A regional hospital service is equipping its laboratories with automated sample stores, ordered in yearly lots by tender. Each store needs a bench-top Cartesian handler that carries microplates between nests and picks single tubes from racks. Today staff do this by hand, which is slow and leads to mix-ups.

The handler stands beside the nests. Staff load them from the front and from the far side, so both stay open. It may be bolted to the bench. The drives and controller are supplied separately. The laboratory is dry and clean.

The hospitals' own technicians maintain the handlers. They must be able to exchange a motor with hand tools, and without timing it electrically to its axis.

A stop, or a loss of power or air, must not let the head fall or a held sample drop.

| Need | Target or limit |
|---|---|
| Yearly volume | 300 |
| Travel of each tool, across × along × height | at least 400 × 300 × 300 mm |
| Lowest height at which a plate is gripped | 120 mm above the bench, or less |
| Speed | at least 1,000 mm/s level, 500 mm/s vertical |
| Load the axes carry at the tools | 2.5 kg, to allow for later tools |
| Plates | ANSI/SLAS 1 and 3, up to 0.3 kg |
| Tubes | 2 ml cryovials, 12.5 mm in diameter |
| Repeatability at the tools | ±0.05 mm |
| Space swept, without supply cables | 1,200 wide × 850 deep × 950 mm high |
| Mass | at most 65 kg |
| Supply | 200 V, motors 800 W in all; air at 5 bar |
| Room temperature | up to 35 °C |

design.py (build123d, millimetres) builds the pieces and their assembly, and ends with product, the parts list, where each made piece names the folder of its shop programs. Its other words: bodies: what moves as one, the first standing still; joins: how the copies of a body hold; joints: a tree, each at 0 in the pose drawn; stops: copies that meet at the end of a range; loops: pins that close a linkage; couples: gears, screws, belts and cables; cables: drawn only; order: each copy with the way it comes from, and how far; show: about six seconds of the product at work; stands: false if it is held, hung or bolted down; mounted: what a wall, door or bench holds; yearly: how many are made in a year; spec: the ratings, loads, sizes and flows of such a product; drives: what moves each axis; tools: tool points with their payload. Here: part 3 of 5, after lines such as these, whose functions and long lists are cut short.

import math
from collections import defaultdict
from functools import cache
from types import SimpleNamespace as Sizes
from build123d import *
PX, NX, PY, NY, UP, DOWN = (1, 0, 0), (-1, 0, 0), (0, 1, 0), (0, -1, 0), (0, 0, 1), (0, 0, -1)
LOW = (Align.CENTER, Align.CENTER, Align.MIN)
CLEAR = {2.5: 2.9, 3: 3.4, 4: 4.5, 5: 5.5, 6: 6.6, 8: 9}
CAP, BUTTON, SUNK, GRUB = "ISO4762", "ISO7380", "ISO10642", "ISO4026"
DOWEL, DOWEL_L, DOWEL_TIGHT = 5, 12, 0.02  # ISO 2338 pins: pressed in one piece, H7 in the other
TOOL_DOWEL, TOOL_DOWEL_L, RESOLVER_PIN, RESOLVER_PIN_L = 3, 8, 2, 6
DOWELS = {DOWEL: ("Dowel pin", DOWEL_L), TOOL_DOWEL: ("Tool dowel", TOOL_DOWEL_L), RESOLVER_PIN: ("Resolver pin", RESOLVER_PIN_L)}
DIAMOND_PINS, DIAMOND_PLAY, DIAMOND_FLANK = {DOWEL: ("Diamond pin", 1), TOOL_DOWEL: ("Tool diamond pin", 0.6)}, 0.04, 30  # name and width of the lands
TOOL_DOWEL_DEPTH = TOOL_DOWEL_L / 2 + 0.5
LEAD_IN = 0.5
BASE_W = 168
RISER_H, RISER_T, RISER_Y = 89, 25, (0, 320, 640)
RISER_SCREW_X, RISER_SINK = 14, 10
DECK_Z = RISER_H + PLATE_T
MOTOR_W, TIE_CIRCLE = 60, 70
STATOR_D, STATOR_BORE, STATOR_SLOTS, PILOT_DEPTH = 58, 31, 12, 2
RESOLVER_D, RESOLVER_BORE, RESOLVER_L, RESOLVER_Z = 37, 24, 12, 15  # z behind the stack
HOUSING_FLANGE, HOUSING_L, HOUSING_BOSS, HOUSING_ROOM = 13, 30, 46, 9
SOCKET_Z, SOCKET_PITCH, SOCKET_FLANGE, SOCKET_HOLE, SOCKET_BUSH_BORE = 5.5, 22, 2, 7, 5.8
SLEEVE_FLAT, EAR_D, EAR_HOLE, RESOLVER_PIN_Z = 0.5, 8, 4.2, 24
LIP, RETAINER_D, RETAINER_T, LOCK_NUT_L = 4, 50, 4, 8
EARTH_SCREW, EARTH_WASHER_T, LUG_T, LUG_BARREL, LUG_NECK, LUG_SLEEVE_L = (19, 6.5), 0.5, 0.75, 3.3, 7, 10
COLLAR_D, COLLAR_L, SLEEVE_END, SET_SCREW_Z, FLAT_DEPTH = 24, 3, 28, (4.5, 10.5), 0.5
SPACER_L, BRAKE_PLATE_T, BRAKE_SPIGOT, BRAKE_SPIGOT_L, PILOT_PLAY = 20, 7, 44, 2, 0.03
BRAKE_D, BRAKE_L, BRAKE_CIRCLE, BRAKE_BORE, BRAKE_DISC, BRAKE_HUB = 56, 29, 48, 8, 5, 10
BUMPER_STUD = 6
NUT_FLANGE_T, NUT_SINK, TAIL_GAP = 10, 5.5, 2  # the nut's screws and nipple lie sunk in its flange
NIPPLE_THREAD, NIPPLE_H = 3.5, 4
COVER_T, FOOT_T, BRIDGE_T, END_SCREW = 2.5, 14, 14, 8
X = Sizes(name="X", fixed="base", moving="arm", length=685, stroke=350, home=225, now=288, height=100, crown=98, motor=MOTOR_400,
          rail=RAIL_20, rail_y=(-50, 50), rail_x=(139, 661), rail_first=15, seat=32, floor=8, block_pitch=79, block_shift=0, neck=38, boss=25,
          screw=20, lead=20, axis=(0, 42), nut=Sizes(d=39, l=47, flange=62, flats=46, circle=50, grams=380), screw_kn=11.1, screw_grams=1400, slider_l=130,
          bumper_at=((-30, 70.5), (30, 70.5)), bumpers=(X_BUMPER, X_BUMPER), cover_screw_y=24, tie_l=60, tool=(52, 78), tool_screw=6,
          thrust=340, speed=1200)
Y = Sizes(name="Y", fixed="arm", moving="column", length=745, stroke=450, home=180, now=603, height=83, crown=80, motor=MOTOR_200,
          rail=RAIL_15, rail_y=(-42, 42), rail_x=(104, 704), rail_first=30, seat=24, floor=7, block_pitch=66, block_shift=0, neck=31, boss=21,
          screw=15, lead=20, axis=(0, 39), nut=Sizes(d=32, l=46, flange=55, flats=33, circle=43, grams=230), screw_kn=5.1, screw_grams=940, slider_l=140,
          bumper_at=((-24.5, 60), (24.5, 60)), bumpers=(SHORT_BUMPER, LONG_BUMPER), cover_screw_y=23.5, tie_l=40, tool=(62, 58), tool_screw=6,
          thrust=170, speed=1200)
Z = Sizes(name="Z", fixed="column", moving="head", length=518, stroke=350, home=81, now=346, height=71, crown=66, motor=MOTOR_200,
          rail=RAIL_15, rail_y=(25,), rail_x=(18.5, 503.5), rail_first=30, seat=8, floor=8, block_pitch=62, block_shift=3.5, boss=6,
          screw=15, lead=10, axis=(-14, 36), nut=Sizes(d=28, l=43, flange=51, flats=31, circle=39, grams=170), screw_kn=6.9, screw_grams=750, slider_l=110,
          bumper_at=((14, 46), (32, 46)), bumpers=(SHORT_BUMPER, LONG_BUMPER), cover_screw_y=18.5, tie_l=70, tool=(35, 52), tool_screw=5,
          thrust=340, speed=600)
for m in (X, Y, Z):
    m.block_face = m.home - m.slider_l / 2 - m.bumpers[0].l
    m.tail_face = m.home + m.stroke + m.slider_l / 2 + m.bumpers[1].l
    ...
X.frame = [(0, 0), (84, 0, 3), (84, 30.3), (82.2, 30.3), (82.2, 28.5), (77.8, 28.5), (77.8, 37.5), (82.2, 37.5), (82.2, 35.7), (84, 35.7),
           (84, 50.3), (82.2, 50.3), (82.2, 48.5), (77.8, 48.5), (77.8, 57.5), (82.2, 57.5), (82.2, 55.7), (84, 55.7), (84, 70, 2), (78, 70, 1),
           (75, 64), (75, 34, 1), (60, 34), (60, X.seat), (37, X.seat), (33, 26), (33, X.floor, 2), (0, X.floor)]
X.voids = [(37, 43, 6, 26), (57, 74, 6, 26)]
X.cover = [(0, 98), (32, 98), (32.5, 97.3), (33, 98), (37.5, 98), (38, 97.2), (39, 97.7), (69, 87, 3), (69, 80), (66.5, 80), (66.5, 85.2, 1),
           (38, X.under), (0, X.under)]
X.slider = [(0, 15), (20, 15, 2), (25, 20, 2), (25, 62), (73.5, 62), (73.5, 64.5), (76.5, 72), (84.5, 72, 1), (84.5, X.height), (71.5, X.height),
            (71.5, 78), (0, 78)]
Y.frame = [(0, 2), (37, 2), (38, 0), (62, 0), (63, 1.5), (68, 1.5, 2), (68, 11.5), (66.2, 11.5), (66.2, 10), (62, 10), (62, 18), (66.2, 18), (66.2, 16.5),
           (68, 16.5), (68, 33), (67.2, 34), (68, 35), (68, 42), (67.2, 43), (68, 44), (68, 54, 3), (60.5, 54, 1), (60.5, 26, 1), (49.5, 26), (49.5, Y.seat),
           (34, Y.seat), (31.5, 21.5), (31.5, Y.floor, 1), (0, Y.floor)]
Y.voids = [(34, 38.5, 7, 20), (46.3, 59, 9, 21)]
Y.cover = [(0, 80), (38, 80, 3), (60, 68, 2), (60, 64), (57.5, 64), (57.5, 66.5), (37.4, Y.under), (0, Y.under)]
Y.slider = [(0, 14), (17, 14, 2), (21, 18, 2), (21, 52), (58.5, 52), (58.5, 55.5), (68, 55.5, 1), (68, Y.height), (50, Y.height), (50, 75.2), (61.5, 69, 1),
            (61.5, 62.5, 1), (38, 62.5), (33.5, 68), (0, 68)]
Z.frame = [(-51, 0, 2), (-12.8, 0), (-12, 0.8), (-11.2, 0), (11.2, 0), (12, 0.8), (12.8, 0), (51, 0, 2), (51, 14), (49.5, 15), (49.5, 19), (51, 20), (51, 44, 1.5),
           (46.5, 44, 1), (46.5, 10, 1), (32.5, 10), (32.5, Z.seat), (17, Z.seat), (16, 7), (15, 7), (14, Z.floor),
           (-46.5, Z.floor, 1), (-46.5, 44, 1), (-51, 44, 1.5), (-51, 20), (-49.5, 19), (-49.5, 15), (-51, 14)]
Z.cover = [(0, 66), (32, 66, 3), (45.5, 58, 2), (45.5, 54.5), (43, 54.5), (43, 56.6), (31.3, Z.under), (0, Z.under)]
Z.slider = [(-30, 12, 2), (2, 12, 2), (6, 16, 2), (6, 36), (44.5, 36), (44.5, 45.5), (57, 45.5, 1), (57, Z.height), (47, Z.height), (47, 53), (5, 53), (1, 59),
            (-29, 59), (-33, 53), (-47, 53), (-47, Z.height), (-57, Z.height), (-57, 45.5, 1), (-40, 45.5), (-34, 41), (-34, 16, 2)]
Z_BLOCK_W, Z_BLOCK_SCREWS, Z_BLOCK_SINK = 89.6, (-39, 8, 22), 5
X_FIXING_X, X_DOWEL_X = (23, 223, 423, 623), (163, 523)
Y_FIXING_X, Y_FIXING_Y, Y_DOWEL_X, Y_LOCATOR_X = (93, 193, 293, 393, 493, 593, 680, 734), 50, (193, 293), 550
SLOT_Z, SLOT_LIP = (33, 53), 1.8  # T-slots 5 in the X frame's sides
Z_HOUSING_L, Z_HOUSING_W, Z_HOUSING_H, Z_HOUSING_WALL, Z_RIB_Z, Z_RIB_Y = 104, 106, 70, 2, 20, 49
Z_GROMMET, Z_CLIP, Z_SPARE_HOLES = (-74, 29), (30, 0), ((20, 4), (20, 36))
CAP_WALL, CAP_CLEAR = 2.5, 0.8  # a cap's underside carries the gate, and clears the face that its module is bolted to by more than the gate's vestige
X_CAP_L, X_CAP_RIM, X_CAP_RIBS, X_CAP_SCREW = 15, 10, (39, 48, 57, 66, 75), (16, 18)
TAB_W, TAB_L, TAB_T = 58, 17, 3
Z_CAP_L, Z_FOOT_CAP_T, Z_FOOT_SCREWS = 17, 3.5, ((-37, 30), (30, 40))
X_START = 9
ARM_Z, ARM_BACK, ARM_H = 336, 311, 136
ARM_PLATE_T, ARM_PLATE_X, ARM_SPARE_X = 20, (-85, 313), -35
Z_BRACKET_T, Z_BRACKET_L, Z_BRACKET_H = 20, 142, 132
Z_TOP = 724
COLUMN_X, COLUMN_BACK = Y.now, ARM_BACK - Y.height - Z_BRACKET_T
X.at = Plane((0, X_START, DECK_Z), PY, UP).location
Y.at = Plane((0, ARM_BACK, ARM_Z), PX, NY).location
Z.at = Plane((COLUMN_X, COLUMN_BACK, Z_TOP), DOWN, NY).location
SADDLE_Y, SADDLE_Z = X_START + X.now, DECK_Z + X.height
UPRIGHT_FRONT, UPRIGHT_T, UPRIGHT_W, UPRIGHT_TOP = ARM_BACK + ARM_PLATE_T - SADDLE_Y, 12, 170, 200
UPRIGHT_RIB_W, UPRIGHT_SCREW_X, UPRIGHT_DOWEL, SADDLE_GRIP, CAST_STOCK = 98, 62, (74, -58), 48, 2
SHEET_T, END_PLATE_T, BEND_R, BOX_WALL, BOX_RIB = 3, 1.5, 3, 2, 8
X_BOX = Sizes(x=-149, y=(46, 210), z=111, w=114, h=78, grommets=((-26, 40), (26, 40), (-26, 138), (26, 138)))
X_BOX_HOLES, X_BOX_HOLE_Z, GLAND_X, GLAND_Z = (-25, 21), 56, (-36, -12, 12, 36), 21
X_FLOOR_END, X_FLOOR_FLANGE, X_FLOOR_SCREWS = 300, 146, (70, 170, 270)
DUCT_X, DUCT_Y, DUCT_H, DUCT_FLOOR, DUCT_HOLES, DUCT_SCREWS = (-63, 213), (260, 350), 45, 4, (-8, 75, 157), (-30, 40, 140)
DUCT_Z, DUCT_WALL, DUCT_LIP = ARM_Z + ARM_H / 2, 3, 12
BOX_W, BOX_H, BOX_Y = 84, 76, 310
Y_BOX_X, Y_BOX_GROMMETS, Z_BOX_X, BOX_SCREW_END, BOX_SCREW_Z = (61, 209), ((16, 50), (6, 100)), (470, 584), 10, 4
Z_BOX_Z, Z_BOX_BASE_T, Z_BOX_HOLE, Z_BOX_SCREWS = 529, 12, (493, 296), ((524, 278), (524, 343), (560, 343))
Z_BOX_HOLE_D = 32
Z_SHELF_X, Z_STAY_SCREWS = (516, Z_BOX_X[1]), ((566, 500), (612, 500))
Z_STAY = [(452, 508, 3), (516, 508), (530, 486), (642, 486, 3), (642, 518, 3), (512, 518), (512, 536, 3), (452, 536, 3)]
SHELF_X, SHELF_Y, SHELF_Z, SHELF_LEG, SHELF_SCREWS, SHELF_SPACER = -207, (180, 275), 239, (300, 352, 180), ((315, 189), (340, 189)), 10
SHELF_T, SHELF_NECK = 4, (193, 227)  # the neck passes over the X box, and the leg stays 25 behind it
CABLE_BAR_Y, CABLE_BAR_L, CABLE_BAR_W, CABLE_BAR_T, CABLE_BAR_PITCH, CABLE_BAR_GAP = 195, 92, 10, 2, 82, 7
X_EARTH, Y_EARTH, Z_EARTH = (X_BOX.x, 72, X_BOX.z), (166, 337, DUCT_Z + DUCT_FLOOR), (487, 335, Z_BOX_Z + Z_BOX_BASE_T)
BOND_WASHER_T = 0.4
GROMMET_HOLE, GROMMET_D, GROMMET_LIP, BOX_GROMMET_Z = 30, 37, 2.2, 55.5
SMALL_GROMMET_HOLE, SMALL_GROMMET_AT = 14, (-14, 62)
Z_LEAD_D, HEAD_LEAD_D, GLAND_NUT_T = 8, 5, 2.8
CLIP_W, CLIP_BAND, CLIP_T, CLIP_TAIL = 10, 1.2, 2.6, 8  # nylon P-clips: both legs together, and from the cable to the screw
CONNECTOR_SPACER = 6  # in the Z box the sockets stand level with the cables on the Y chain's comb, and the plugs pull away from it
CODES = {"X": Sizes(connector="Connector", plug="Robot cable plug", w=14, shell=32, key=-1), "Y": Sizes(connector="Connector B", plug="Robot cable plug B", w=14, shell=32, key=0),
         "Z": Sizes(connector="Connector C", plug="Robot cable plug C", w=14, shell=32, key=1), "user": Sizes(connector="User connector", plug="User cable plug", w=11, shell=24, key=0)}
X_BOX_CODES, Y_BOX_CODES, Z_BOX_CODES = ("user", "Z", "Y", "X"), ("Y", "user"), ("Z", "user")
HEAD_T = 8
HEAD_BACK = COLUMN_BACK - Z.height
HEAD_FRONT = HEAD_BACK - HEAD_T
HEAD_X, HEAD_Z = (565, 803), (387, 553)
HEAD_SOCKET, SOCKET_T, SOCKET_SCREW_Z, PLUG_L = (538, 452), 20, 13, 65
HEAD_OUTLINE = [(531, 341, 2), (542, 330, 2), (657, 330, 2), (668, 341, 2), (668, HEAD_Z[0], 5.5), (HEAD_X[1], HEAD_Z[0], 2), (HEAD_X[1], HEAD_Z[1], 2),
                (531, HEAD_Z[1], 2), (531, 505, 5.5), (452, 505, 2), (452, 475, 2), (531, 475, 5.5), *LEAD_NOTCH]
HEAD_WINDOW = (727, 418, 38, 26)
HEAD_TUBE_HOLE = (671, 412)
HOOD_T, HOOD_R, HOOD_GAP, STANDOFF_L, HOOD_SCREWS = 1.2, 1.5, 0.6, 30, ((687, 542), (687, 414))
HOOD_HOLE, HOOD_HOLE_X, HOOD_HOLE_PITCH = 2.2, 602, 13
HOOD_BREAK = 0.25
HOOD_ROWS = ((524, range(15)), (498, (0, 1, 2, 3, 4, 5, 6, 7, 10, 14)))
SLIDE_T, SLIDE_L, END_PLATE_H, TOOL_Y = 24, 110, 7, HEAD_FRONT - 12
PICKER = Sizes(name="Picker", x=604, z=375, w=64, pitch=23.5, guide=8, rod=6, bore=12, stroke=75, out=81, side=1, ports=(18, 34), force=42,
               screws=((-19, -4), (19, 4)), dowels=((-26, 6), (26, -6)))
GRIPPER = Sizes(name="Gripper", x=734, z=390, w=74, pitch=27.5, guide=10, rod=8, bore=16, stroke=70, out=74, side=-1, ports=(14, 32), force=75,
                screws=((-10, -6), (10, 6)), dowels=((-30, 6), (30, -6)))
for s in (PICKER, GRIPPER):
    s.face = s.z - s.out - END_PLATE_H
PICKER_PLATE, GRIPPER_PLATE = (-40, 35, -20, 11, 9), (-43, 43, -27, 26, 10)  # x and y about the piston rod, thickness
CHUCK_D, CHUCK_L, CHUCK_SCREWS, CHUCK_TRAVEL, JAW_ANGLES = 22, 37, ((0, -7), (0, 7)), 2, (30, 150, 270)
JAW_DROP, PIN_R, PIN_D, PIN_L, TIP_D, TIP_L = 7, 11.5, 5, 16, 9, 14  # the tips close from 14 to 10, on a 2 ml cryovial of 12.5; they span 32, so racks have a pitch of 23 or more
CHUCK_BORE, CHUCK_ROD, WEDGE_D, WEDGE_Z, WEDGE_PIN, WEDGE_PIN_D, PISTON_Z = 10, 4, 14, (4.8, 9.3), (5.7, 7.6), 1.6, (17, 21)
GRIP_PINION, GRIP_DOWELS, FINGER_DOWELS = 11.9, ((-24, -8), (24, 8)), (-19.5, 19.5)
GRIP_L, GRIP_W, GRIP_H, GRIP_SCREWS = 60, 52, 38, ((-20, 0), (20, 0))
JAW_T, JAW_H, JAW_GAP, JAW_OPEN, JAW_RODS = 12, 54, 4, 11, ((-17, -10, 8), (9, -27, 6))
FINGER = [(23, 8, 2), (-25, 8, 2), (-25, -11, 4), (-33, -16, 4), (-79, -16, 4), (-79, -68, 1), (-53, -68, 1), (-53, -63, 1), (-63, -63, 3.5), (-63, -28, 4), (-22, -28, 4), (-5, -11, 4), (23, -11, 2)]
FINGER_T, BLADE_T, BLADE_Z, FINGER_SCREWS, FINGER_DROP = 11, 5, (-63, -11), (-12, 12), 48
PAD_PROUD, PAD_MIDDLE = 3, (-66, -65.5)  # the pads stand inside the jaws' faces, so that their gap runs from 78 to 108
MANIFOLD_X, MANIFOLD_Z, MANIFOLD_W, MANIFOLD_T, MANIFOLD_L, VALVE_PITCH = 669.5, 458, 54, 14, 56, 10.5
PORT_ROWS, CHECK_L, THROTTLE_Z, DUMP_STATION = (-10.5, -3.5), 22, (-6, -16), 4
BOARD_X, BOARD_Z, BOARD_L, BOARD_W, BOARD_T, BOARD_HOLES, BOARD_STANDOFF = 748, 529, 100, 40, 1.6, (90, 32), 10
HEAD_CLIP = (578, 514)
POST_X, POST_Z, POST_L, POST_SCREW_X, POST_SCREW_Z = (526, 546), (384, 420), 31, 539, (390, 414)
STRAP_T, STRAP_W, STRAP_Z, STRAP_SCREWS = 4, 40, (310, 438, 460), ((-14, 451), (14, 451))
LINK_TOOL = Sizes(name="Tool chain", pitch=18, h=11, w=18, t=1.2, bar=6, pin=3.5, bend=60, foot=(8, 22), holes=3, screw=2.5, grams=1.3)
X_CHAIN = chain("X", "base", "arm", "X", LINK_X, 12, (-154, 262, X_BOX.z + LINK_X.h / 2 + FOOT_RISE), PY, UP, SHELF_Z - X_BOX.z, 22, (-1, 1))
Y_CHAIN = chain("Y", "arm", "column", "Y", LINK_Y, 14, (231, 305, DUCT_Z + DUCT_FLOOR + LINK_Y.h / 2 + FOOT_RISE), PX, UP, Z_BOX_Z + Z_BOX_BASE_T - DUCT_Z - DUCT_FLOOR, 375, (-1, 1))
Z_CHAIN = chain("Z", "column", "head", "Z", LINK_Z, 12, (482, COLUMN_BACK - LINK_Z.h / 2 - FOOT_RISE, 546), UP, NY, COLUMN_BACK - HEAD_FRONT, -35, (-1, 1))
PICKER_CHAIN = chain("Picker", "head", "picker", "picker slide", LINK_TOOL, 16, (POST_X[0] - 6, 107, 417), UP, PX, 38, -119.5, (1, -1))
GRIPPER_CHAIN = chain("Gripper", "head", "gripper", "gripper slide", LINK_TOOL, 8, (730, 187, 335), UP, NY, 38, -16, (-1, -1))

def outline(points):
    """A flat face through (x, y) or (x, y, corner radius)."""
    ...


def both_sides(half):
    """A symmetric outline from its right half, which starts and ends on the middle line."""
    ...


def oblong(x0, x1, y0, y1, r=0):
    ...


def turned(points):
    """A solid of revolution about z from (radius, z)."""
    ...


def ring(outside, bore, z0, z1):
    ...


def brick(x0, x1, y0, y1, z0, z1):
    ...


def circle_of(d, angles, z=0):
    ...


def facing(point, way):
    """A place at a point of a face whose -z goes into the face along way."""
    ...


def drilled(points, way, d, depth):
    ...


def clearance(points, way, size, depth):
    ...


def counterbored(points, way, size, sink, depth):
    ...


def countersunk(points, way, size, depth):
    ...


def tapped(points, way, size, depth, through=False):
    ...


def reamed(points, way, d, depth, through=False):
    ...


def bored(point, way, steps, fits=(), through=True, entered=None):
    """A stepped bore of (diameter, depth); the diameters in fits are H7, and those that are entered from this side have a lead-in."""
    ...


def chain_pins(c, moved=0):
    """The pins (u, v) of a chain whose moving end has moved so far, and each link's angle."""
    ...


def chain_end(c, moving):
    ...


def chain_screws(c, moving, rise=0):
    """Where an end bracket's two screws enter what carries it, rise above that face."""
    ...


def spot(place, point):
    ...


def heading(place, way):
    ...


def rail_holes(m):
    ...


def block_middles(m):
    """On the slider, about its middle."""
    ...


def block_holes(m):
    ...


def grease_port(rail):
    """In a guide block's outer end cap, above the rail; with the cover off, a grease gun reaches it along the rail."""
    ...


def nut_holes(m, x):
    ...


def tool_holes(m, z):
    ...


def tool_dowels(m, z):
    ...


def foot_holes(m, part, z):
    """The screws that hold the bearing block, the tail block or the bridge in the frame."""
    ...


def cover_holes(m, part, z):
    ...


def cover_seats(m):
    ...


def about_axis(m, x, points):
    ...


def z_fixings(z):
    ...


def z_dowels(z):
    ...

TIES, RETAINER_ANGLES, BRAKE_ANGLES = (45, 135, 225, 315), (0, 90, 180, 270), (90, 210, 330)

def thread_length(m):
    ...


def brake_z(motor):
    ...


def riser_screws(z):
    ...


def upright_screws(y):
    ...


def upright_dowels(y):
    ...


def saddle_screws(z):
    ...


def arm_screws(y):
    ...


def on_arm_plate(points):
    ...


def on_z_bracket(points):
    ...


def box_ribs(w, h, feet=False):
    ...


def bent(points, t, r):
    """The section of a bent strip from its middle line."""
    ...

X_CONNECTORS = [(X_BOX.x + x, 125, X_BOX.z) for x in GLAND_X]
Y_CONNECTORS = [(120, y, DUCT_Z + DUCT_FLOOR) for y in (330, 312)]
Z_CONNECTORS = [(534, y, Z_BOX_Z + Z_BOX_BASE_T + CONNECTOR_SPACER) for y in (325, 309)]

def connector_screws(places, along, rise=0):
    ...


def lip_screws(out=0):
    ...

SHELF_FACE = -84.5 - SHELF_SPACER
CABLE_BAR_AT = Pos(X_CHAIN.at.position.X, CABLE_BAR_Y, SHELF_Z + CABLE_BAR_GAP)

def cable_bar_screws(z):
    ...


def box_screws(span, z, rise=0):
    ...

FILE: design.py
def make_z_box_bracket():
    y, z = COLUMN_BACK + SHEET_T / 2, Z_BOX_Z - SHEET_T / 2
    with BuildPart() as bracket:
        extrude(Plane.YZ.offset(Z_SHELF_X[0]) * bent([(y, Z_STAY[0][1]), (y, z), (BOX_Y + BOX_W / 2, z)], SHEET_T, BEND_R), Z_SHELF_X[1] - Z_SHELF_X[0], PX)
        extrude(Plane.XZ.offset(-COLUMN_BACK) * outline(Z_STAY), SHEET_T, PY)
        clearance([(x, COLUMN_BACK, z) for x, z in Z_STAY_SCREWS], PY, 4, SHEET_T)
        clearance(chain_screws(Z_CHAIN, False), PY, 4, SHEET_T)
        clearance([(x, y, Z_BOX_Z) for x, y in Z_BOX_SCREWS], DOWN, 4, SHEET_T)
    return bracket.part


def make_z_box_base():
    half, top = BOX_W / 2 - BOX_WALL, Z_BOX_Z + Z_BOX_BASE_T
    with BuildPart() as base:
        extrude(Pos(0, 0, Z_BOX_Z) * oblong(*Z_BOX_X, BOX_Y - half + 0.3, BOX_Y + half, 1), Z_BOX_BASE_T)
        bored((*Z_BOX_HOLE, top), DOWN, [(Z_BOX_HOLE_D, Z_BOX_BASE_T)])
        tapped([(x, y, top) for x, y in Z_BOX_SCREWS] + chain_screws(Y_CHAIN, True) + [Z_EARTH], DOWN, 4, Z_BOX_BASE_T, through=True)
        tapped(connector_screws(Z_CONNECTORS, PX, -CONNECTOR_SPACER), DOWN, 3, 6)
        tapped(box_screws(Z_BOX_X, Z_BOX_Z), NY, 3, 7.5)
    return base.part


# ======== Head. The plate, its cover and the brackets are drawn where they stand.
def on_head(points, y=HEAD_FRONT):
    return [(x, y, z) for x, z in points]


def on_z_slider(points):
    return [(COLUMN_X + y, Z_TOP - Z.now - x) for x, y, _ in points]


def slide_screws(s):
    return [(s.x + i * (s.pitch / 2 + 0.5), s.z + z) for i in (-1, 1) for z in (5, SLIDE_L - 5)]


def slide_dowels(s):
    return [(s.x + i * (s.pitch / 2 + 0.5), s.z + z) for i, z in ((-1, 50), (1, 92))]


def dowel_hole(point, way):
    """In a bought unit: H7."""
    return facing(point, way) * ring(TOOL_DOWEL, 0, -TOOL_DOWEL_DEPTH, 0)


MANIFOLD_SCREWS = [(MANIFOLD_X + i * 1.5 * VALVE_PITCH, MANIFOLD_Z + z) for i, z in ((-1, 4), (1, MANIFOLD_L - 4))]
BOARD_SCREWS = [(BOARD_X + i * BOARD_HOLES[0] / 2, BOARD_Z + j * BOARD_HOLES[1] / 2) for i in (-1, 1) for j in (-1, 1)]
POST_SCREWS = [(POST_SCREW_X, z) for z in POST_SCREW_Z]
SOCKET_SCREWS = [(HEAD_SOCKET[0], HEAD_SOCKET[1] + z) for z in (-SOCKET_SCREW_Z, SOCKET_SCREW_Z)]
CLIP_SCREW = (HEAD_CLIP[0], HEAD_CLIP[1] + HEAD_LEAD_D / 2 + CLIP_TAIL)
STRAP_X = spot(GRIPPER_CHAIN.at, (0, 0, 0))[0]
STRAP_HOLES = [(STRAP_X + x, z) for x, z in STRAP_SCREWS]


def make_head_plate():
    x, z, w, h = HEAD_WINDOW
    with BuildPart() as plate:
        with BuildSketch(Plane.XZ.offset(-HEAD_FRONT)):
            add(outline(HEAD_OUTLINE))
            with Locations((x, z)):
                RectangleRounded(w, h, 5.5, mode=Mode.SUBTRACT)
        extrude(amount=-HEAD_T)
        counterbored(on_head(on_z_slider(tool_holes(Z, 0))), PY, 5, 4, HEAD_T)
        reamed(on_head(on_z_slider(tool_dowels(Z, 0))), PY, DOWEL, HEAD_T, through=True)
        tapped(on_head(slide_screws(PICKER) + slide_screws(GRIPPER) + STRAP_HOLES + [CLIP_SCREW]) + chain_screws(Z_CHAIN, True), PY, 4, HEAD_T, through=True)
        tapped(on_head(MANIFOLD_SCREWS + POST_SCREWS + SOCKET_SCREWS), PY, 3, HEAD_T, through=True)
        clearance(on_head(BOARD_SCREWS), PY, 3, HEAD_T)
        clearance(on_head(HOOD_SCREWS), PY, 4, HEAD_T)
        drilled(on_head([HEAD_TUBE_HOLE]), PY, 14, HEAD_T)
        reamed(on_head(slide_dowels(PICKER) + slide_dowels(GRIPPER)), PY, TOOL_DOWEL - DOWEL_TIGHT, TOOL_DOWEL_DEPTH)
    return plate.part


HOOD_IN = HEAD_FRONT - STANDOFF_L
HOOD_HOLES = [(HOOD_HOLE_X + HOOD_HOLE_PITCH * k, z) for z, row in HOOD_ROWS for k in row]


def head_cover_blank():
    """As cut and bent."""
    y, x, z = HOOD_IN - HOOD_T / 2, HEAD_X[1] + HOOD_GAP + HOOD_T / 2, HEAD_Z[1] + HOOD_GAP + HOOD_T / 2
    right, top = HEAD_X[1] + HOOD_GAP - HOOD_R - 0.5, HEAD_Z[1] + HOOD_GAP - HOOD_R - 0.5  # the flanges stop short of the corner
    with BuildPart() as hood:
        extrude(Plane.YZ.offset(HEAD_X[0]) * bent([(y, HEAD_Z[0]), (y, z), (HEAD_BACK - 1, z)], HOOD_T, HOOD_R), right - HEAD_X[0], PX)
        extrude(Plane.XY.offset(HEAD_Z[0]) * bent([(right - 5, y), (x, y), (x, HEAD_BACK - 1)], HOOD_T, HOOD_R), top - HEAD_Z[0], UP)
        clearance(on_head(HOOD_SCREWS, HOOD_IN), NY, 4, HOOD_T)
        drilled(on_head(HOOD_HOLES, HOOD_IN), NY, HOOD_HOLE, HOOD_T)
    return hood.part


def make_head_cover():
    """Brushing breaks the cut edges of its rim, and of the holes in its front."""
    with BuildPart() as hood:
        add(head_cover_blank())
        rim = [*hood.faces().group_by(Axis.X)[0], *hood.faces().group_by(Axis.Z)[0], *hood.faces().group_by(Axis.Y)[-1]]
        mouths = hood.faces().sort_by(Axis.Y)[0].inner_wires()
        chamfer([edge for border in (*rim, *mouths) for edge in border.edges()], HOOD_BREAK)
    return hood.part


def make_chain_post():
    with BuildPart() as post:
        extrude(Plane.XZ.offset(-HEAD_FRONT) * oblong(*POST_X, *POST_Z, 1), POST_L, NY)
        counterbored(on_head(POST_SCREWS, HEAD_FRONT - POST_L), PY, 3, 12, POST_L)
        tapped(chain_screws(PICKER_CHAIN, False), PX, 2.5, 6)
    return post.part


def strap_line():
    back = chain_screws(GRIPPER_CHAIN, False)[0][1] + STRAP_T / 2
    return [(HEAD_BACK + STRAP_T / 2, STRAP_Z[2]), (HEAD_BACK + STRAP_T / 2, STRAP_Z[1]), (back, STRAP_Z[1]), (back, STRAP_Z[0])]


def make_chain_strap():
    with BuildPart() as strap:
        extrude(Plane.YZ.offset(STRAP_X - STRAP_W / 2) * bent(strap_line(), STRAP_T, STRAP_T), STRAP_W, PX)
        waist = LINK_TOOL.w / 2
        add([brick(*sorted((STRAP_X + i * waist, STRAP_X + i * STRAP_W)), HEAD_BACK + 22, 300, 0, 600) for i in (-1, 1)], mode=Mode.SUBTRACT)
        clearance(on_head(STRAP_HOLES, HEAD_BACK), PY, 4, STRAP_T)
        tapped(chain_screws(GRIPPER_CHAIN, False), PY, 2.5, STRAP_T, through=True)
    return strap.part


def tool_place(s):
    """The underside of a slide's end plate."""
    return Pos(s.x, TOOL_Y, s.face)


def under_tool(s, points):
    return [spot(tool_place(s).inverse(), p) for p in points]


def make_picker_plate():
    *span, t = PICKER_PLATE
    with BuildPart() as plate:
        extrude(oblong(*span, 1), -t)
        counterbored([(x, y, -t) for x, y in PICKER.screws], UP, 4, 4.5, t)
        reamed([(x, y, -t) for x, y in PICKER.dowels], UP, TOOL_DOWEL - DOWEL_TIGHT, t, through=True)
        countersunk([(x, y, 0) for x, y in CHUCK_SCREWS], DOWN, 3, t)  # the cones centre and clock the picker
        tapped(under_tool(PICKER, chain_screws(PICKER_CHAIN, True)), PX, 2.5, 6)
    return plate.part


def make_gripper_plate():
    *span, t = GRIPPER_PLATE
    with BuildPart() as plate:
        extrude(oblong(*span, 1), -t)
        counterbored([(x, y, -t) for x, y in GRIPPER.screws], UP, 4, 5, t)
        tapped([(x, y, -t) for x, y in GRIP_SCREWS], UP, 4, t, through=True)
        reamed([(x, y, -t) for x, y in GRIPPER.dowels + GRIP_DOWELS], UP, TOOL_DOWEL - DOWEL_TIGHT, t, through=True)
        tapped(under_tool(GRIPPER, chain_screws(GRIPPER_CHAIN, True)), NY, 2.5, 6)
    return plate.part


def finger(side):
    """Lies against its jaw on x = 0. The pads close on a microplate's long walls, 82.9 apart at most above a flange of 85.5 (ANSI/SLAS 1 and 3)."""
    with BuildPart() as part:
        extrude(Plane.YZ.offset(-side * PAD_PROUD) * outline(FINGER), FINGER_T + PAD_PROUD, (side, 0, 0))
        for x, z0, z1 in ((FINGER_T - BLADE_T, *BLADE_Z), (0, BLADE_Z[1], 20)):  # the blade, and the seat on the jaw
            add(brick(*sorted((-side * PAD_PROUD, side * x)), -100, 100, z0, z1), mode=Mode.SUBTRACT)
        reamed([(0, y, 0) for y in FINGER_DOWELS], (side, 0, 0), TOOL_DOWEL - DOWEL_TIGHT, TOOL_DOWEL_DEPTH)
        counterbored([(side * FINGER_T, y, 0) for y in FINGER_SCREWS], (-side, 0, 0), 4, 4.5, FINGER_T)
    return part.part


def make_right_finger():
    return finger(1)


def make_left_finger():
    return finger(-1)


PIN_THREAD, PIN_COLLAR = 5, 2


def pin_profile():
    """From the threaded end down."""
    return [(1.1, PIN_THREAD), (1.5, PIN_THREAD - 0.4), (1.5, 1.1), (1.15, 1.1), (1.15, 0), (3, 0), (3, -PIN_COLLAR), (PIN_D / 2, -PIN_COLLAR),
            (PIN_D / 2, LEAD_IN - PIN_L), (PIN_D / 2 - LEAD_IN, -PIN_L)]


def make_picker_pin():
    with BuildPart() as pin:
        revolve(Plane.XZ * outline([(0, PIN_THREAD), *pin_profile(), (0, -PIN_L)]), Axis.Z)
        drilled([(PIN_D / 2, 0, -PIN_L / 2)], NX, 2, PIN_D)  # for the tommy bar that tightens it
    return pin.part


def make_head_board():
    with BuildPart() as board:
        with BuildSketch():
            RectangleRounded(BOARD_L, BOARD_W, 2)
            with GridLocations(*BOARD_HOLES, 2, 2):
                Circle(1.6, mode=Mode.SUBTRACT)
        extrude(amount=BOARD_T)
    return board.part


# ======== Head: bought units
def make_slide_body(s):
    """Guided cylinder; z = 0 is the face where the rods come out."""
    with BuildPart() as body:
        extrude(oblong(-s.w / 2, s.w / 2, -SLIDE_T / 2, SLIDE_T / 2, 1.5), SLIDE_L)
        add([Pos(x, 0, 0) * ring(s.guide + 0.06, 0, 0, SLIDE_L) for x in (-s.pitch, s.pitch)], mode=Mode.SUBTRACT)
        add([ring(s.rod + 0.06, 0, 0, 12), ring(s.bore, 0, 12, 12 + s.stroke + 10)], mode=Mode.SUBTRACT)
        add([facing((x - s.x, SLIDE_T / 2, z - s.z), PY) * ring(CLEAR[4], 0, 0, SLIDE_T) for x, z in slide_screws(s)], mode=Mode.SUBTRACT)
        add([dowel_hole((x - s.x, SLIDE_T / 2, z - s.z), NY) for x, z in slide_dowels(s)], mode=Mode.SUBTRACT)
        add(brick(-2, 2, -SLIDE_T / 2, 3 - SLIDE_T / 2, 10, SLIDE_L), mode=Mode.SUBTRACT)  # groove for the switches
        add([facing((s.side * s.w / 2, 5, z), (s.side, 0, 0)) * ring(4, 0, 0, 3) for z in s.ports], mode=Mode.SUBTRACT)  # push-in ports
    return body.part


def make_slide_rods(s):
    with BuildPart() as rods:
        add([Pos(x, 0, 0) * ring(s.guide, 0, -s.out, SLIDE_L - s.stroke) for x in (-s.pitch, s.pitch)])
        add([ring(s.rod, 0, -s.out, 12), ring(s.bore - 0.06, 0, 12, 22), brick(-s.pitch, s.pitch, -1.5, 1.5, -s.out - 2, -s.out)])
    return rods.part


def make_slide_plate(s):
    with BuildPart() as plate:
        extrude(oblong(1 - s.w / 2, s.w / 2 - 1, 1 - SLIDE_T / 2, SLIDE_T / 2 - 1, 1.5), END_PLATE_H)
        add(brick(-s.pitch, s.pitch, -1.5, 1.5, END_PLATE_H - 2, END_PLATE_H), mode=Mode.SUBTRACT)
        with Locations(*s.screws):
            Cylinder(2, END_PLATE_H, align=LOW, mode=Mode.SUBTRACT)
        add([dowel_hole((x, y, 0), UP) for x, y in s.dowels], mode=Mode.SUBTRACT)
    return plate.part


def make_switch():
    with BuildPart() as switch:
        add(brick(-2, 2, -4, 0, -11, 11))
    return switch.part


def jaw_head(play):
    return [brick(0, CHUCK_D, -3 - play, 3 + play, 2 - play, 4.5 + play), brick(0, CHUCK_D, -1.8 - play, 1.8 + play, 0, 2)]


CHUCK_PORTS = ((205, 12), (180, 27))  # angle, height


def make_chuck_body():
    """Three-jaw air gripper; z = 0 is the face that the jaws run in."""
    with BuildPart() as body:
        Cylinder(CHUCK_D / 2, CHUCK_L, align=LOW)
        for angle in JAW_ANGLES:
            add([Rot(0, 0, angle) * cut for cut in jaw_head(0.05)], mode=Mode.SUBTRACT)
        add([ring(WEDGE_D + 0.2, 0, 4.5, WEDGE_Z[1] + CHUCK_TRAVEL + 0.2), ring(CHUCK_ROD + 0.06, 0, WEDGE_Z[1], PISTON_Z[0]),
             ring(CHUCK_BORE + 0.06, 0, PISTON_Z[0], PISTON_Z[1] + CHUCK_TRAVEL)], mode=Mode.SUBTRACT)
        add([Pos(x, y, 0) * ring(3, 0, CHUCK_L - 8, CHUCK_L) for x, y in CHUCK_SCREWS], mode=Mode.SUBTRACT)
        for angle, z in CHUCK_PORTS:
            add(Rot(0, 0, angle) * facing((CHUCK_D / 2 + 0.5, 0, z), NX) * ring(8, 0, -3, 0))
            add(Rot(0, 0, angle) * facing((CHUCK_D / 2 + 0.5, 0, z), NX) * ring(5, 0, -4.1, 0), mode=Mode.SUBTRACT)
    return body.part


def make_chuck_jaw():
    with BuildPart() as jaw:
        add(jaw_head(0))
        add(brick(0, 4.5, -5, 5, -1, 6), mode=Mode.SUBTRACT)
        add(brick(11, CHUCK_D, -5, 5, -1, 6), mode=Mode.SUBTRACT)
        add([brick(4.5, PIN_R + 4, -3, 3, -JAW_DROP, -0.1), brick(4.5, 11, -1.8, 1.8, -0.1, 0)])
        add(Pos(PIN_R, 0, 0) * ring(3, 0, -JAW_DROP, -0.8), mode=Mode.SUBTRACT)
        r, z = WEDGE_PIN
        add([brick(r - 1.2, r + 1.2, -1, 1, 4.5, z + 1.2), facing((r, 0, z), PY) * ring(WEDGE_PIN_D, 0, -2.2, 2.2)])
    return jaw.part


def make_chuck_piston():
    """Its wedge has a slot at 45 degrees for each jaw's cross pin: as it rises, the jaws close."""
    r, z = WEDGE_PIN
    half = WEDGE_PIN_D / 2 + 0.03
    slot = Pos(r, 0, z) * Rot(0, -45, 0) * brick(-6, 4, -2.25, 2.25, -half, half)
    with BuildPart() as piston:
        add(ring(WEDGE_D, 0, *WEDGE_Z))
        for angle in JAW_ANGLES:
            add([Rot(0, 0, angle) * cut for cut in (slot, brick(r - CHUCK_TRAVEL - 1.3, WEDGE_D, -1.05, 1.05, *WEDGE_Z))], mode=Mode.SUBTRACT)
        add([ring(CHUCK_ROD, 0, WEDGE_Z[1], PISTON_Z[0]), ring(CHUCK_BORE, 0, *PISTON_Z)])
    return piston.part


def make_picker_tip():
    with BuildPart() as tip:
        add(turned([(PIN_D / 2, 0), (TIP_D / 2, 0, 1), (TIP_D / 2, -TIP_L - 1, 3), (0, -TIP_L - 1), (0, -TIP_L), (PIN_D / 2, -TIP_L)]))
    return tip.part


GRIP_PORTS = (-8, 8)


def make_gripper_body():
    """Wide parallel air gripper; z = 0 is its mounting face."""
    w = GRIP_W / 2
    half = [(0, 0), (w, 0, 1), (w, -17), (w - 1.5, -18), (w - 1.5, -20), (w, -21), (w, -28), (w - 1.5, -29), (w - 1.5, -GRIP_H, 4), (0, -GRIP_H)]
    with BuildPart() as body:
        extrude(Plane.YZ * outline(both_sides(half)), GRIP_L / 2, PX, both=True)
        add([facing((-GRIP_L / 2, i * y, z), NX) * ring(d + 0.06, 0, 0, GRIP_L) for y, z, d in JAW_RODS for i in (-1, 1)], mode=Mode.SUBTRACT)
        add(ring(GRIP_PINION + 0.4, 0, JAW_RODS[1][1] - 4.1, JAW_RODS[1][1] + 4.1), mode=Mode.SUBTRACT)
        add([Pos(x, y, 0) * ring(CLEAR[4], 0, -GRIP_H, 0) for x, y in GRIP_SCREWS], mode=Mode.SUBTRACT)
        add([facing((x, -w, -10), PY) * ring(5, 0, -3, 0) for x in (-14, 14)], mode=Mode.SUBTRACT)  # spare mounting holes
        add([dowel_hole((x, y, 0), DOWN) for x, y in GRIP_DOWELS], mode=Mode.SUBTRACT)
        add([facing((x, w, -24.5), NY) * ring(4, 0, -4, 0) for x in GRIP_PORTS], mode=Mode.SUBTRACT)  # push-in ports
    return body.part


def make_gripper_jaw():
    """The jaw on the +x side with its piston rod and rack; x = 0 is its outer face."""
    with BuildPart() as jaw:
        extrude(Plane.YZ * oblong(2 - GRIP_W / 2, GRIP_W / 2 - 2, -JAW_H - 1, -1, 1.5), JAW_T, NX)
        for y, z, d in JAW_RODS:
            add(facing((0, y, z), NX) * ring(d, 0, -JAW_T - 50, 0))
            add(facing((0, y, z), NX) * Solid.extrude(outline([p[:2] for p in circle_of(d + 3, range(0, 360, 60))]), (0, 0, 2.5)))
        add([facing((0, y, -FINGER_DROP), NX) * ring(4, 0, -JAW_T, 0) for y in FINGER_SCREWS], mode=Mode.SUBTRACT)
        add([dowel_hole((0, y, -FINGER_DROP), NX) for y in FINGER_DOWELS], mode=Mode.SUBTRACT)
    return jaw.part


def valve_x(k):
    return (k - 2) * VALVE_PITCH


def make_manifold():
    with BuildPart() as manifold:
        add(brick(-MANIFOLD_W / 2, MANIFOLD_W / 2, -MANIFOLD_T, 0, 0, MANIFOLD_L))
        add([facing((x - MANIFOLD_X, 0, z - MANIFOLD_Z), PY) * ring(CLEAR[3], 0, 0, MANIFOLD_T) for x, z in MANIFOLD_SCREWS], mode=Mode.SUBTRACT)
        add([Pos(valve_x(k), y, z) * ring(4, 0, 0, 3) for k in range(4) for y in PORT_ROWS for z in (0, MANIFOLD_L - 3)
             if z == 0 or y < -7 or k in (0, 3)], mode=Mode.SUBTRACT)  # push-in ports
    return manifold.part


def make_valve():
    with BuildPart() as valve:
        add([brick(-5, 5, -13, 0, 8, 30), brick(-4.7, 4.7, -14, 0, 30, MANIFOLD_L - 8)])
    return valve.part


def make_check_block():
    """Plugs into a station's two working ports. Its pilot check valves lock the cylinder when the supply is dumped."""
    with BuildPart() as block:
        add(brick(-5, 5, -MANIFOLD_T, 0, -CHECK_L, 0))
        add([Pos(0, y, 0) * ring(4, 0, 0, 3) for y in PORT_ROWS])
        add([Pos(0, y, 0) * ring(4, 0, -CHECK_L, 3 - CHECK_L) for y in PORT_ROWS], mode=Mode.SUBTRACT)  # push-in ports
    return block.part


def make_speed_controller():
    """The needle of a meter-out throttle, with its lock nut and knob."""
    with BuildPart() as needle:
        with BuildSketch():
            RegularPolygon(3.5, 6, major_radius=False)
        extrude(amount=2.5)
        add(turned([(0, 2.5), (1.5, 2.5), (1.5, 6), (3, 6), (3, 10, 0.5), (0, 10)]))
    return needle.part


# ======== Putting it together. Screws in the modules, their lock nuts and the picker's pins go in with thread locker
PLACES, BODIES, JOINS, ORDER, SCREWS = defaultdict(list), {"base": []}, [], [], {}
SCREW_NAMES = {CAP: "Cap screw", BUTTON: "Button screw", SUNK: "Countersunk screw", GRUB: "Set screw"}


def back(way):
    return tuple(-v for v in way)


def at(origin, x, z):
    return Plane(origin, x, z).location

class Bench:
    """Steps of assembly, with places and directions in one frame. A named bench builds a group aside."""

    def __init__(self, body, frame=Location(), name=None, steps=None):
        self.body, self.frame, self.name, self.steps = body, frame, name, [] if steps is None else steps

    def inside(self, place=Location(), body=None):
        return Bench(body or self.body, self.frame * place, steps=self.steps)

    def aside(self, name):
        return Bench(self.body, self.frame, name)

    def lay(self, piece, *places, body=None):
        names = []
        for place in places or [Location()]:
            PLACES[piece].append(self.frame * place)
            names.append(f"{piece}-{len(PLACES[piece])}")
        BODIES.setdefault(body or self.body, []).extend(names)
        return names

    def step(self, names, way=None, travel=40):
        self.steps.append({"put": names, **({"from": heading(self.frame, way), "travel": travel} if way and self.steps else {})})
        return names

    def put(self, piece, *places, way=None, travel=40, body=None, join=None):
        names = self.step(self.lay(piece, *places, body=body), way, travel)
        if join:
            JOINS.extend([name, *join] for name in names)
        return names

    def take(self, group, way, travel=60):
        ORDER.append({"group": group.name, "steps": group.steps})
        self.step(["@" + group.name], way, travel)

    def screw(self, kind, d, length, points, way, body=None, travel=2):
        piece = f"{SCREW_NAMES[kind]} M{d}x{length}"
        SCREWS[piece] = kind, d, length
        return self.put(piece, *[facing(p, way) for p in points], way=back(way), travel=length + travel, body=body)

    def dowels(self, points, way, stand, host, body=None, d=DOWEL):
        """Pressed in along way until they stand out so far; the second of a pair is a diamond pin, with its lands square to the line between them."""
        (piece, length), first = DOWELS[d], points[0]
        pins = [(piece, facing(first, way))] + [(DIAMOND_PINS[d][0], at(p, Vector(p) - Vector(first), back(way))) for p in points[1:]]
        for name, place in pins:
            self.put(name, place * Pos(0, 0, stand - length), way=back(way), travel=length, body=body, join=(host, "press"))

    def tool_dowels(self, points, way, host):
        self.dowels(points, way, TOOL_DOWEL_L / 2, host, d=TOOL_DOWEL)

    def nipples(self, points, way, body=None):
        self.put("Grease nipple", *[facing(p, way) for p in points], way=back(way), travel=NIPPLE_THREAD + NIPPLE_H + 3, body=body)

    def bond(self, points, way, length=8):
        """A box's M3 screws, on washers whose teeth bite through the coating and earth the piece."""
        self.put("Bonding washer", *[facing(p, way) for p in points], way=back(way), travel=5)
        self.screw(BUTTON, 3, length, [tuple(Vector(p) - Vector(way) * BOND_WASHER_T) for p in points], way)

    def nuts(self, points, way):
        """On threads that point along way."""
        self.put("Nylon-insert nut", *[facing(p, back(way)) for p in points], way=way, travel=9)

    def earth(self, place, length):
        """A ring terminal on a screw of its own; the washer's teeth bite through the coating."""
        b, lug = self.inside(place), Pos(0, 0, EARTH_WASHER_T)
        b.put("Earth washer", way=UP, travel=5)
        b.step(b.lay("Earth lug", lug) + b.lay("Earth lug sleeve", lug), UP, 8)
        b.screw(BUTTON, 4, length, [(0, 0, EARTH_WASHER_T + LUG_T)], DOWN)

    def grommet(self, piece, point, way, host, travel=8):
        self.put(piece, facing(point, way), way=back(way), travel=travel, join=(host, "snap"))


def drive_place(m):
    return at((m.shoulder, *m.axis), NY, NX)


def socket_place(motor):
    return at((-MOTOR_W / 2 - 0.5, 0, motor.end + SOCKET_Z), PY, NX)


def earth_place(motor):
    return at((-MOTOR_W / 2 - 0.5, EARTH_SCREW[0], motor.end + EARTH_SCREW[1]), UP, NX)


def fit_guides(b, m):
    rail = m.rail
    rails = b.put(f"{m.name} rail", *[Pos(0, y, m.seat) for y in m.rail_y], way=UP, travel=70)
    b.screw(CAP, rail.screw, rail.screw_l, [(x, y, m.seat + rail.h - rail.sink) for x in rail_holes(m) for y in m.rail_y], DOWN)
    carriage = b.inside(Pos(m.now, 0, 0), m.moving)
    for k, (x, y) in enumerate(block_middles(m)):
        block = carriage.inside(at((x, y, m.seat), PX if x > 0 else NX, UP)).aside(f"{m.name} block {k + 1}")
        block.put(f"{m.name} guide block")
        block.nipples([grease_port(rail)], NX)
        carriage.take(block, PX, m.length - m.now + 90)
    m.slider_copy, = carriage.put(f"{m.name} slider", way=UP, travel=80)
    carriage.screw(CAP, rail.screw, rail.block_screw_l, [(x, y, m.block_seat + rail.grip) for x, y in block_holes(m)], DOWN)
    carriage.dowels(tool_dowels(m, m.height), DOWN, DOWEL_L / 2 - 0.5, m.slider_copy)


def fit_block(b, m, part, piece, way):
    block, = b.put(f"{m.name} {piece}", way=way, travel=90)
    if m is Z:
        b.screw(CAP, 5, 12, foot_holes(m, part, Z_BLOCK_SINK), UP)
    else:
        b.screw(CAP, 5, 25, foot_holes(m, part, m.seat + FOOT_T), DOWN)
    return block


def fit_bearing(d, bearing, z, way, turning):
    d.step(d.lay(f"Bearing {bearing[0]} outer ring", Pos(0, 0, z)) + d.lay(f"Bearing {bearing[0]} inner ring", Pos(0, 0, z), body=turning), way, 45)
    return f"Bearing {bearing[0]} inner ring-{len(PLACES[f'Bearing {bearing[0]} inner ring'])}"


def fit_screw(b, m):
    motor, turning, d = m.motor, f"{m.name} screw", b.inside(drive_place(m))
    fit_block(b, m, "block", "bearing block", UP)
    rings = [fit_bearing(d, motor.bearing, z, UP, turning) for z in (0, motor.bearing[3])]
    d.put(f"Retainer {motor.watts}", Pos(0, 0, motor.seat), way=UP)
    d.screw(SUNK, 3, 10, circle_of(motor.retainer_circle, RETAINER_ANGLES, motor.seat + RETAINER_T), DOWN)
    nut_x = m.now + m.slider_l / 2
    m.pair = d.step(d.lay(f"{m.name} ball screw", body=turning) + d.lay(f"{m.name} ball nut", Pos(0, 0, m.shoulder - nut_x), body=m.moving), DOWN, m.length + 100)
    d.put(f"Lock nut M{motor.bearing[1]}", Pos(0, 0, motor.seat), way=UP, travel=110, body=turning)
    sunk = nut_x + NUT_FLANGE_T - NUT_SINK
    b.screw(CAP, 5, 16, nut_holes(m, sunk), NX, body=m.moving, travel=8)  # tightened with the slider run home, where the fixed bearings centre the nut
    b.nipples(about_axis(m, sunk, [(0, m.nut.circle / 2, 0)]), NX, m.moving)
    fit_block(b, m, "tail", "tail block", PX)
    z = -thread_length(m) - motor.tail[3]
    fit_bearing(d, motor.tail, z, DOWN, turning)
    d.put(f"Circlip {motor.tail[1]}", Pos(0, 0, z - 1), way=DOWN, body=turning, join=(m.pair[0], "snap"))
    m.stops = [b.put(f"Bumper {size.l}", *[facing((x, *p), way) for p in m.bumper_at], way=back(way), travel=BUMPER_STUD + 1)[0]
               for size, x, way in zip(m.bumpers, (m.block_face, m.tail_face), (NX, PX))]


def fit_motor(b, m):
    motor, turning, d = m.motor, f"{m.name} screw", b.inside(drive_place(m))
    rotor = d.inside(Pos(0, 0, motor.start), turning).aside(f"{m.name} rotor")
    sleeve_copy, = rotor.put(f"Rotor sleeve {motor.watts}")
    magnets, = rotor.put(f"Magnet rotor {motor.watts}", way=UP, travel=80, join=(sleeve_copy, "glue"))
    rotor.put("Resolver rotor", Pos(0, 0, motor.stack + RESOLVER_Z), way=UP, join=(sleeve_copy, "glue"))
    d.take(rotor, UP, 90)
    d.screw(GRUB, 4, 5, [(0, motor.shaft / 2 - FLAT_DEPTH + 5, motor.end + z) for z in SET_SCREW_Z], NY, body=turning)
    rear = d.aside(f"{m.name} stators")  # wired on the bench: the leads come out through the housing's side, and get their contacts before the socket is screwed on
    housing, = rear.put("Resolver housing", Pos(0, 0, motor.end))
    rear.dowels([(0, HOUSING_BOSS / 2, motor.end + RESOLVER_PIN_Z)], NY, -0.1, housing, d=RESOLVER_PIN)
    rear.put("Resolver stator", Pos(0, 0, motor.end + RESOLVER_Z), way=DOWN, join=(housing, "glue"))
    stator = rear.step(rear.lay(f"Stator stack {motor.watts}", Pos(0, 0, motor.start)) + rear.lay(f"Windings {motor.watts}", Pos(0, 0, motor.start)), DOWN)
    m.by = [stator[0], magnets]
    # The jacket is bonded with thin class F epoxy, cured at 120 C with stack and jacket both seated on the housing; its bore and end faces are bare
    rear.put(f"Stator jacket {motor.watts}", at((0, 0, motor.end - PILOT_DEPTH), DOWN, PX), way=DOWN, travel=50, join=(stator[0], "glue"))
    rear.put("Z motor socket" if m is Z else "Motor socket", socket_place(motor), way=NX)
    rear.screw(BUTTON, 3, 8, [spot(socket_place(motor), (i * SOCKET_PITCH / 2, 0, SOCKET_FLANGE)) for i in (-1, 1)], PX)
    rear.earth(earth_place(motor), 6)
    d.take(rear, UP, 90)  # along two guide rods in the tie screws' holes, which keep the stack off the magnets
    top = motor.end + HOUSING_FLANGE
    if m is Z:
        d.put("Brake spacer", Pos(0, 0, top), way=UP, travel=50)
        d.put("Brake plate", Pos(0, 0, top + SPACER_L), way=UP)
        top = brake_z(motor)
    d.screw(CAP, 4, m.tie_l, circle_of(TIE_CIRCLE, TIES, top), DOWN)
    if m is Z:
        d.put("Brake key", at((0, BRAKE_BORE / 2 - 1.2, top + 5), UP, PY), way=PY, travel=5, body=turning)
        d.step(d.lay("Brake body", Pos(0, 0, top)) + d.lay("Brake disc", Pos(0, 0, top), body=turning), UP)
        d.screw(CAP, 3, 35, circle_of(BRAKE_CIRCLE, BRAKE_ANGLES, top + BRAKE_L), DOWN)


def end_places(length, start=0):
    """Where a cap or an end plate lies, at the start and at the end."""
    return at((start, 0, 0), NY, NX), at((length, 0, 0), PY, PX)


def module(m):
    b = Bench(m.fixed, m.at, f"{m.name} module")
    b.put(f"{m.name} frame")
    fit_guides(b, m)
    fit_screw(b, m)
    fit_motor(b, m)
    if m is not Z:
        fit_block(b, m, "bridge", "bridge", UP)
    b.put(f"{m.name} cover", way=PX if m is Y else UP, travel=m.length + 10 if m is Y else 40)
    return b


def x_module():
    b = module(X)
    b.screw(SUNK, 3, 10, [p for part in cover_seats(X) for p in cover_holes(X, part, X.crown)], DOWN)
    b.put("Slot nut", *[at((y - X_START, BASE_W / 2 - SLOT_LIP, SLOT_Z[0]), PX, PY) for y in X_FLOOR_SCREWS], way=NX, travel=X_FLOOR_END)
    for place in end_places(X.length):
        end = b.inside(place)
        end.put("X cap", way=UP)
        end.screw(CAP, 4, 10, [(i * X_CAP_SCREW[0], X_CAP_SCREW[1], CAP_WALL) for i in (-1, 1)], DOWN)
    return b


def y_module():
    b = module(Y)
    for piece, place in zip(("Y root cap", "Y tip cap"), end_places(Y.length)):
        b.inside(place).put(piece, way=UP)
    b.screw(BUTTON, 4, 12, [p for part in cover_seats(Y) for p in cover_holes(Y, part, Y.crown + TAB_T)], DOWN)
    return b


def z_module():
    b = module(Z)
    b.screw(BUTTON, 4, 8, [p for part in cover_seats(Z) for p in cover_holes(Z, part, Z.crown)], DOWN)
    housing, = b.put("Z motor housing", way=NX, travel=Z_HOUSING_L + 10)
    for side, way in ((-1, PY), (1, NY)):
        b.screw(BUTTON, 3, 16, [((Z.block_face - Z.block_l) / 2, side * Z_HOUSING_W / 2, Z_RIB_Z)], way)
    b.grommet("Lead grommet", (*Z_GROMMET, 0), UP, housing)
    top, foot = (b.inside(place) for place in end_places(Z.length, -Z_HOUSING_L))
    top.put("Z top cap", way=UP)
    top.screw(CAP, 3, 10, [(x, Z_RIB_Z, CAP_WALL) for x in (-Z_RIB_Y, Z_RIB_Y)], DOWN)
    foot.put("Z foot cap", way=UP)
    foot.screw(BUTTON, 3, 8, [(*p, Z_FOOT_CAP_T) for p in Z_FOOT_SCREWS], DOWN)
    b.put("Z lead clip", at((Z_CLIP[0], Z_CLIP[1] + Z_LEAD_D / 2 + CLIP_TAIL, 0), NY, DOWN), way=DOWN)
    b.screw(BUTTON, 4, 8, [(*Z_CLIP, -CLIP_T)], UP)
    plate = Bench("column", Y.at * Pos(Y.now, 0, Y.height), "Z bracket")
    bracket, = plate.put("Z bracket")
    plate.dowels(on_z_bracket(z_dowels(Z_BRACKET_T)), DOWN, DOWEL_L / 2, bracket)
    b.take(plate, DOWN)
    b.screw(CAP, 5, 20, z_fixings(7 - Z_BRACKET_T), UP)
    return b


def fit_chain_end(b, c, moving, length=0, sheet=0):
    """With screws of that length, which go through a sheet into nuts; without a length it goes over studs."""
    place = chain_end(c, moving)
    b = b.inside(body=c.moving if moving else c.fixed)
    way = heading(place, (0, 0, c.feet[moving]))
    b.put(chain_end_name(c, moving), place, way=back(way), travel=10)
    if length:
        b.screw(CAP if c.link is LINK_TOOL else BUTTON, c.link.screw, length, chain_screws(c, moving, 2), way)
    else:
        b.nuts(chain_screws(c, moving, 2), back(way))
    if sheet:
        b.nuts(chain_screws(c, moving, -sheet), way)


def chain_end_name(c, moving):
    return f"{c.name} chain {'moving' if moving else 'fixed'} end"


def link_places(c):
    return [c.at * Pos(u, 0, v) * Rot(0, -angle, 0) for (u, v), angle in zip(*chain_pins(c))]


def link_body(c, k):
    return f"{c.name} link {k + 1}" if k < c.count else c.moving


def thread_chain(b, c):
    for k, place in enumerate(link_places(c)):
        b.steps.append({"put": b.lay(f"{c.link.name} link", place, body=link_body(c, k)), "in_place": "threaded"})


def fit_connectors(b, places, codes, along, length):
    b.step([b.lay(CODES[code].connector, at(p, along, UP))[0] for p, code in zip(places, codes)], UP)
    b.screw(BUTTON, 3, length, connector_screws(places, along, 2), DOWN)


def box(b, name, place, sizes, length, ends, grommets=()):
    """A cover with its end plates and grommets, built aside."""
    hood = b.inside(place).aside(f"{name} box")
    lid, = hood.put(f"{name} box cover")
    for y, x in grommets:
        hood.grommet("Blind grommet", (x, y, sizes[1]), DOWN, lid)
    plates = []
    for piece, end in zip(ends, end_places(length)):
        if piece:
            end = hood.inside(end)
            plates.append((end, *end.put(piece, way=UP)))
            end.bond([(x, y, END_PLATE_T) for x, y in box_ribs(*sizes)], DOWN)
        if piece == "Box chain end":
            end.grommet("Small grommet", (*SMALL_GROMMET_AT, END_PLATE_T), DOWN, plates[-1][1])
    return hood, *plates[0]


X_EARTH_AT, Y_EARTH_AT, Z_EARTH_AT = at(X_EARTH, PY, UP), at(Y_EARTH, NX, UP), at(Z_EARTH, PX, UP)


def fit_base(b):
    stand = b.aside("stand")  # built upside down, so that a straight driver reaches every screw; then turned onto its risers
    stand.take(x_module(), UP)
    deck = b.aside("deck")
    plate, = deck.put("Base plate", Pos(0, 0, RISER_H))
    deck.dowels([(0, X_START + x, DECK_Z) for x in X_DOWEL_X], DOWN, DOWEL_L / 2 - 0.5, plate)
    stand.take(deck, DOWN)
    stand.screw(CAP, 8, 25, [(y, X_START + x, RISER_H) for x in X_FIXING_X for y in X.rail_y], UP)
    stand.put("Riser", *[Pos(0, y, 0) for y in RISER_Y], way=DOWN)
    stand.screw(CAP, 8, 90, riser_screws(RISER_SINK), UP, travel=RISER_SINK + 2)
    b.take(stand, UP)
    b.put("X box floor", way=NX)
    b.screw(BUTTON, 5, 8, [(-BASE_W / 2 - SHEET_T, y, DECK_Z + SLOT_Z[0]) for y in X_FLOOR_SCREWS], PX)
    fit_connectors(b, X_CONNECTORS, X_BOX_CODES, PY, 5)
    fit_chain_end(b, X_CHAIN, False, 12, SHEET_T)
    b.earth(X_EARTH_AT, 12)
    b.nuts([spot(X_EARTH_AT, (0, 0, -SHEET_T))], DOWN)
    place, sizes, length = at((X_BOX.x, X_BOX.y[0], X_BOX.z), PY, UP), (X_BOX.w, X_BOX.h), X_BOX.y[1] - X_BOX.y[0]
    front = b.inside(place * end_places(length)[0])
    plate, = front.put("X box front", way=UP)
    front.put("Cable gland", *[Pos(x, GLAND_Z, END_PLATE_T) for x in GLAND_X], way=UP, travel=10)  # a cable's contacts pass through it, and are then latched in their plug
    front.put("Gland nut", *[Pos(x, GLAND_Z, -SHEET_T - GLAND_NUT_T) for x in GLAND_X], way=DOWN, travel=6)
    for piece, x in zip(("End plate blind grommet", "End plate grommet"), X_BOX_HOLES):
        front.grommet(piece, (x, X_BOX_HOLE_Z, END_PLATE_T), DOWN, plate)
    b.take(box(b, "X", place, sizes, length, (None, "X box back"), X_BOX.grommets)[0], UP, 85)
    front.bond([(x, y, END_PLATE_T) for x, y in box_ribs(*sizes, feet=True)], DOWN)
    b.bond(lip_screws(SHEET_T), PX, 10)


def fit_arm(b):
    saddle = b.inside(Pos(0, SADDLE_Y, SADDLE_Z))
    saddle.put("Saddle", way=UP)
    saddle.screw(CAP, 6, 60, saddle_screws(SADDLE_GRIP), DOWN)
    beam = b.inside(Pos(0, ARM_BACK, ARM_Z)).aside("arm")
    plate, = beam.put("Arm plate")
    beam.dowels([(x, 0, 0) for x in Y_DOWEL_X], PY, DOWEL_L / 2 + 0.5, plate)
    beam.dowels(on_arm_plate(upright_dowels(ARM_PLATE_T)), NY, DOWEL_L / 2, plate)
    beam.take(y_module(), NY)
    beam.screw(CAP, 6, 25, arm_screws(ARM_PLATE_T - 6.5), NY)
    b.take(beam, NY)
    saddle.screw(CAP, 8, 25, upright_screws(UPRIGHT_FRONT + UPRIGHT_T), NY)
    b.put("Bracket spacer", *[facing((SHELF_FACE + SHELF_SPACER, y, z), PX) for y, z in SHELF_SCREWS], way=NX)
    b.put("X chain bracket", way=NX)
    b.screw(CAP, 5, 25, [(SHELF_FACE - SHELF_T, y, z) for y, z in SHELF_SCREWS], PX)
    fit_chain_end(b, X_CHAIN, True, 12, SHELF_T)
    bar = b.inside(CABLE_BAR_AT)
    bar.put("Cable bar spacer", *[Pos(p) for p in cable_bar_screws(-CABLE_BAR_GAP)], way=UP, travel=10)
    bar.put("Cable bar", way=UP, travel=10)
    bar.screw(BUTTON, 3, 12, cable_bar_screws(CABLE_BAR_T), DOWN)
    floor = DUCT_Z + DUCT_FLOOR
    tray = b.aside("duct")
    duct, = tray.put("Duct")
    tray.put("Clinch stud", *[Pos(p) for p in chain_screws(Y_CHAIN, False, -DUCT_FLOOR)], way=DOWN, travel=14, join=(duct, "press"))
    tray.earth(Y_EARTH_AT, 12)
    tray.nuts([spot(Y_EARTH_AT, (0, 0, -DUCT_FLOOR))], DOWN)
    b.take(tray, UP)
    b.screw(SUNK, 4, 10, [(x, ARM_BACK + ARM_PLATE_T / 2, floor) for x in DUCT_SCREWS], DOWN)
    for x, way in zip(DUCT_X, (PX, NX)):
        b.put("Edge trim", at((x, DUCT_Y[0] + DUCT_WALL / 2, floor + 2), way, UP), way=back(way), travel=10, join=(duct, "clamp"))
    fit_connectors(b, Y_CONNECTORS, Y_BOX_CODES, PX, 5)
    fit_chain_end(b, Y_CHAIN, False)
    hood, end, plate = box(b, "Y", Pos(Y_BOX_X[0], BOX_Y, floor), (BOX_W, BOX_H), Y_BOX_X[1] - Y_BOX_X[0], ("Box end", "Box chain end"), Y_BOX_GROMMETS)
    end.grommet("End plate grommet", (0, BOX_GROMMET_Z, END_PLATE_T), DOWN, plate)
    b.take(hood, UP, 50)
    b.bond(box_screws(Y_BOX_X, floor, BOX_WALL), NY)
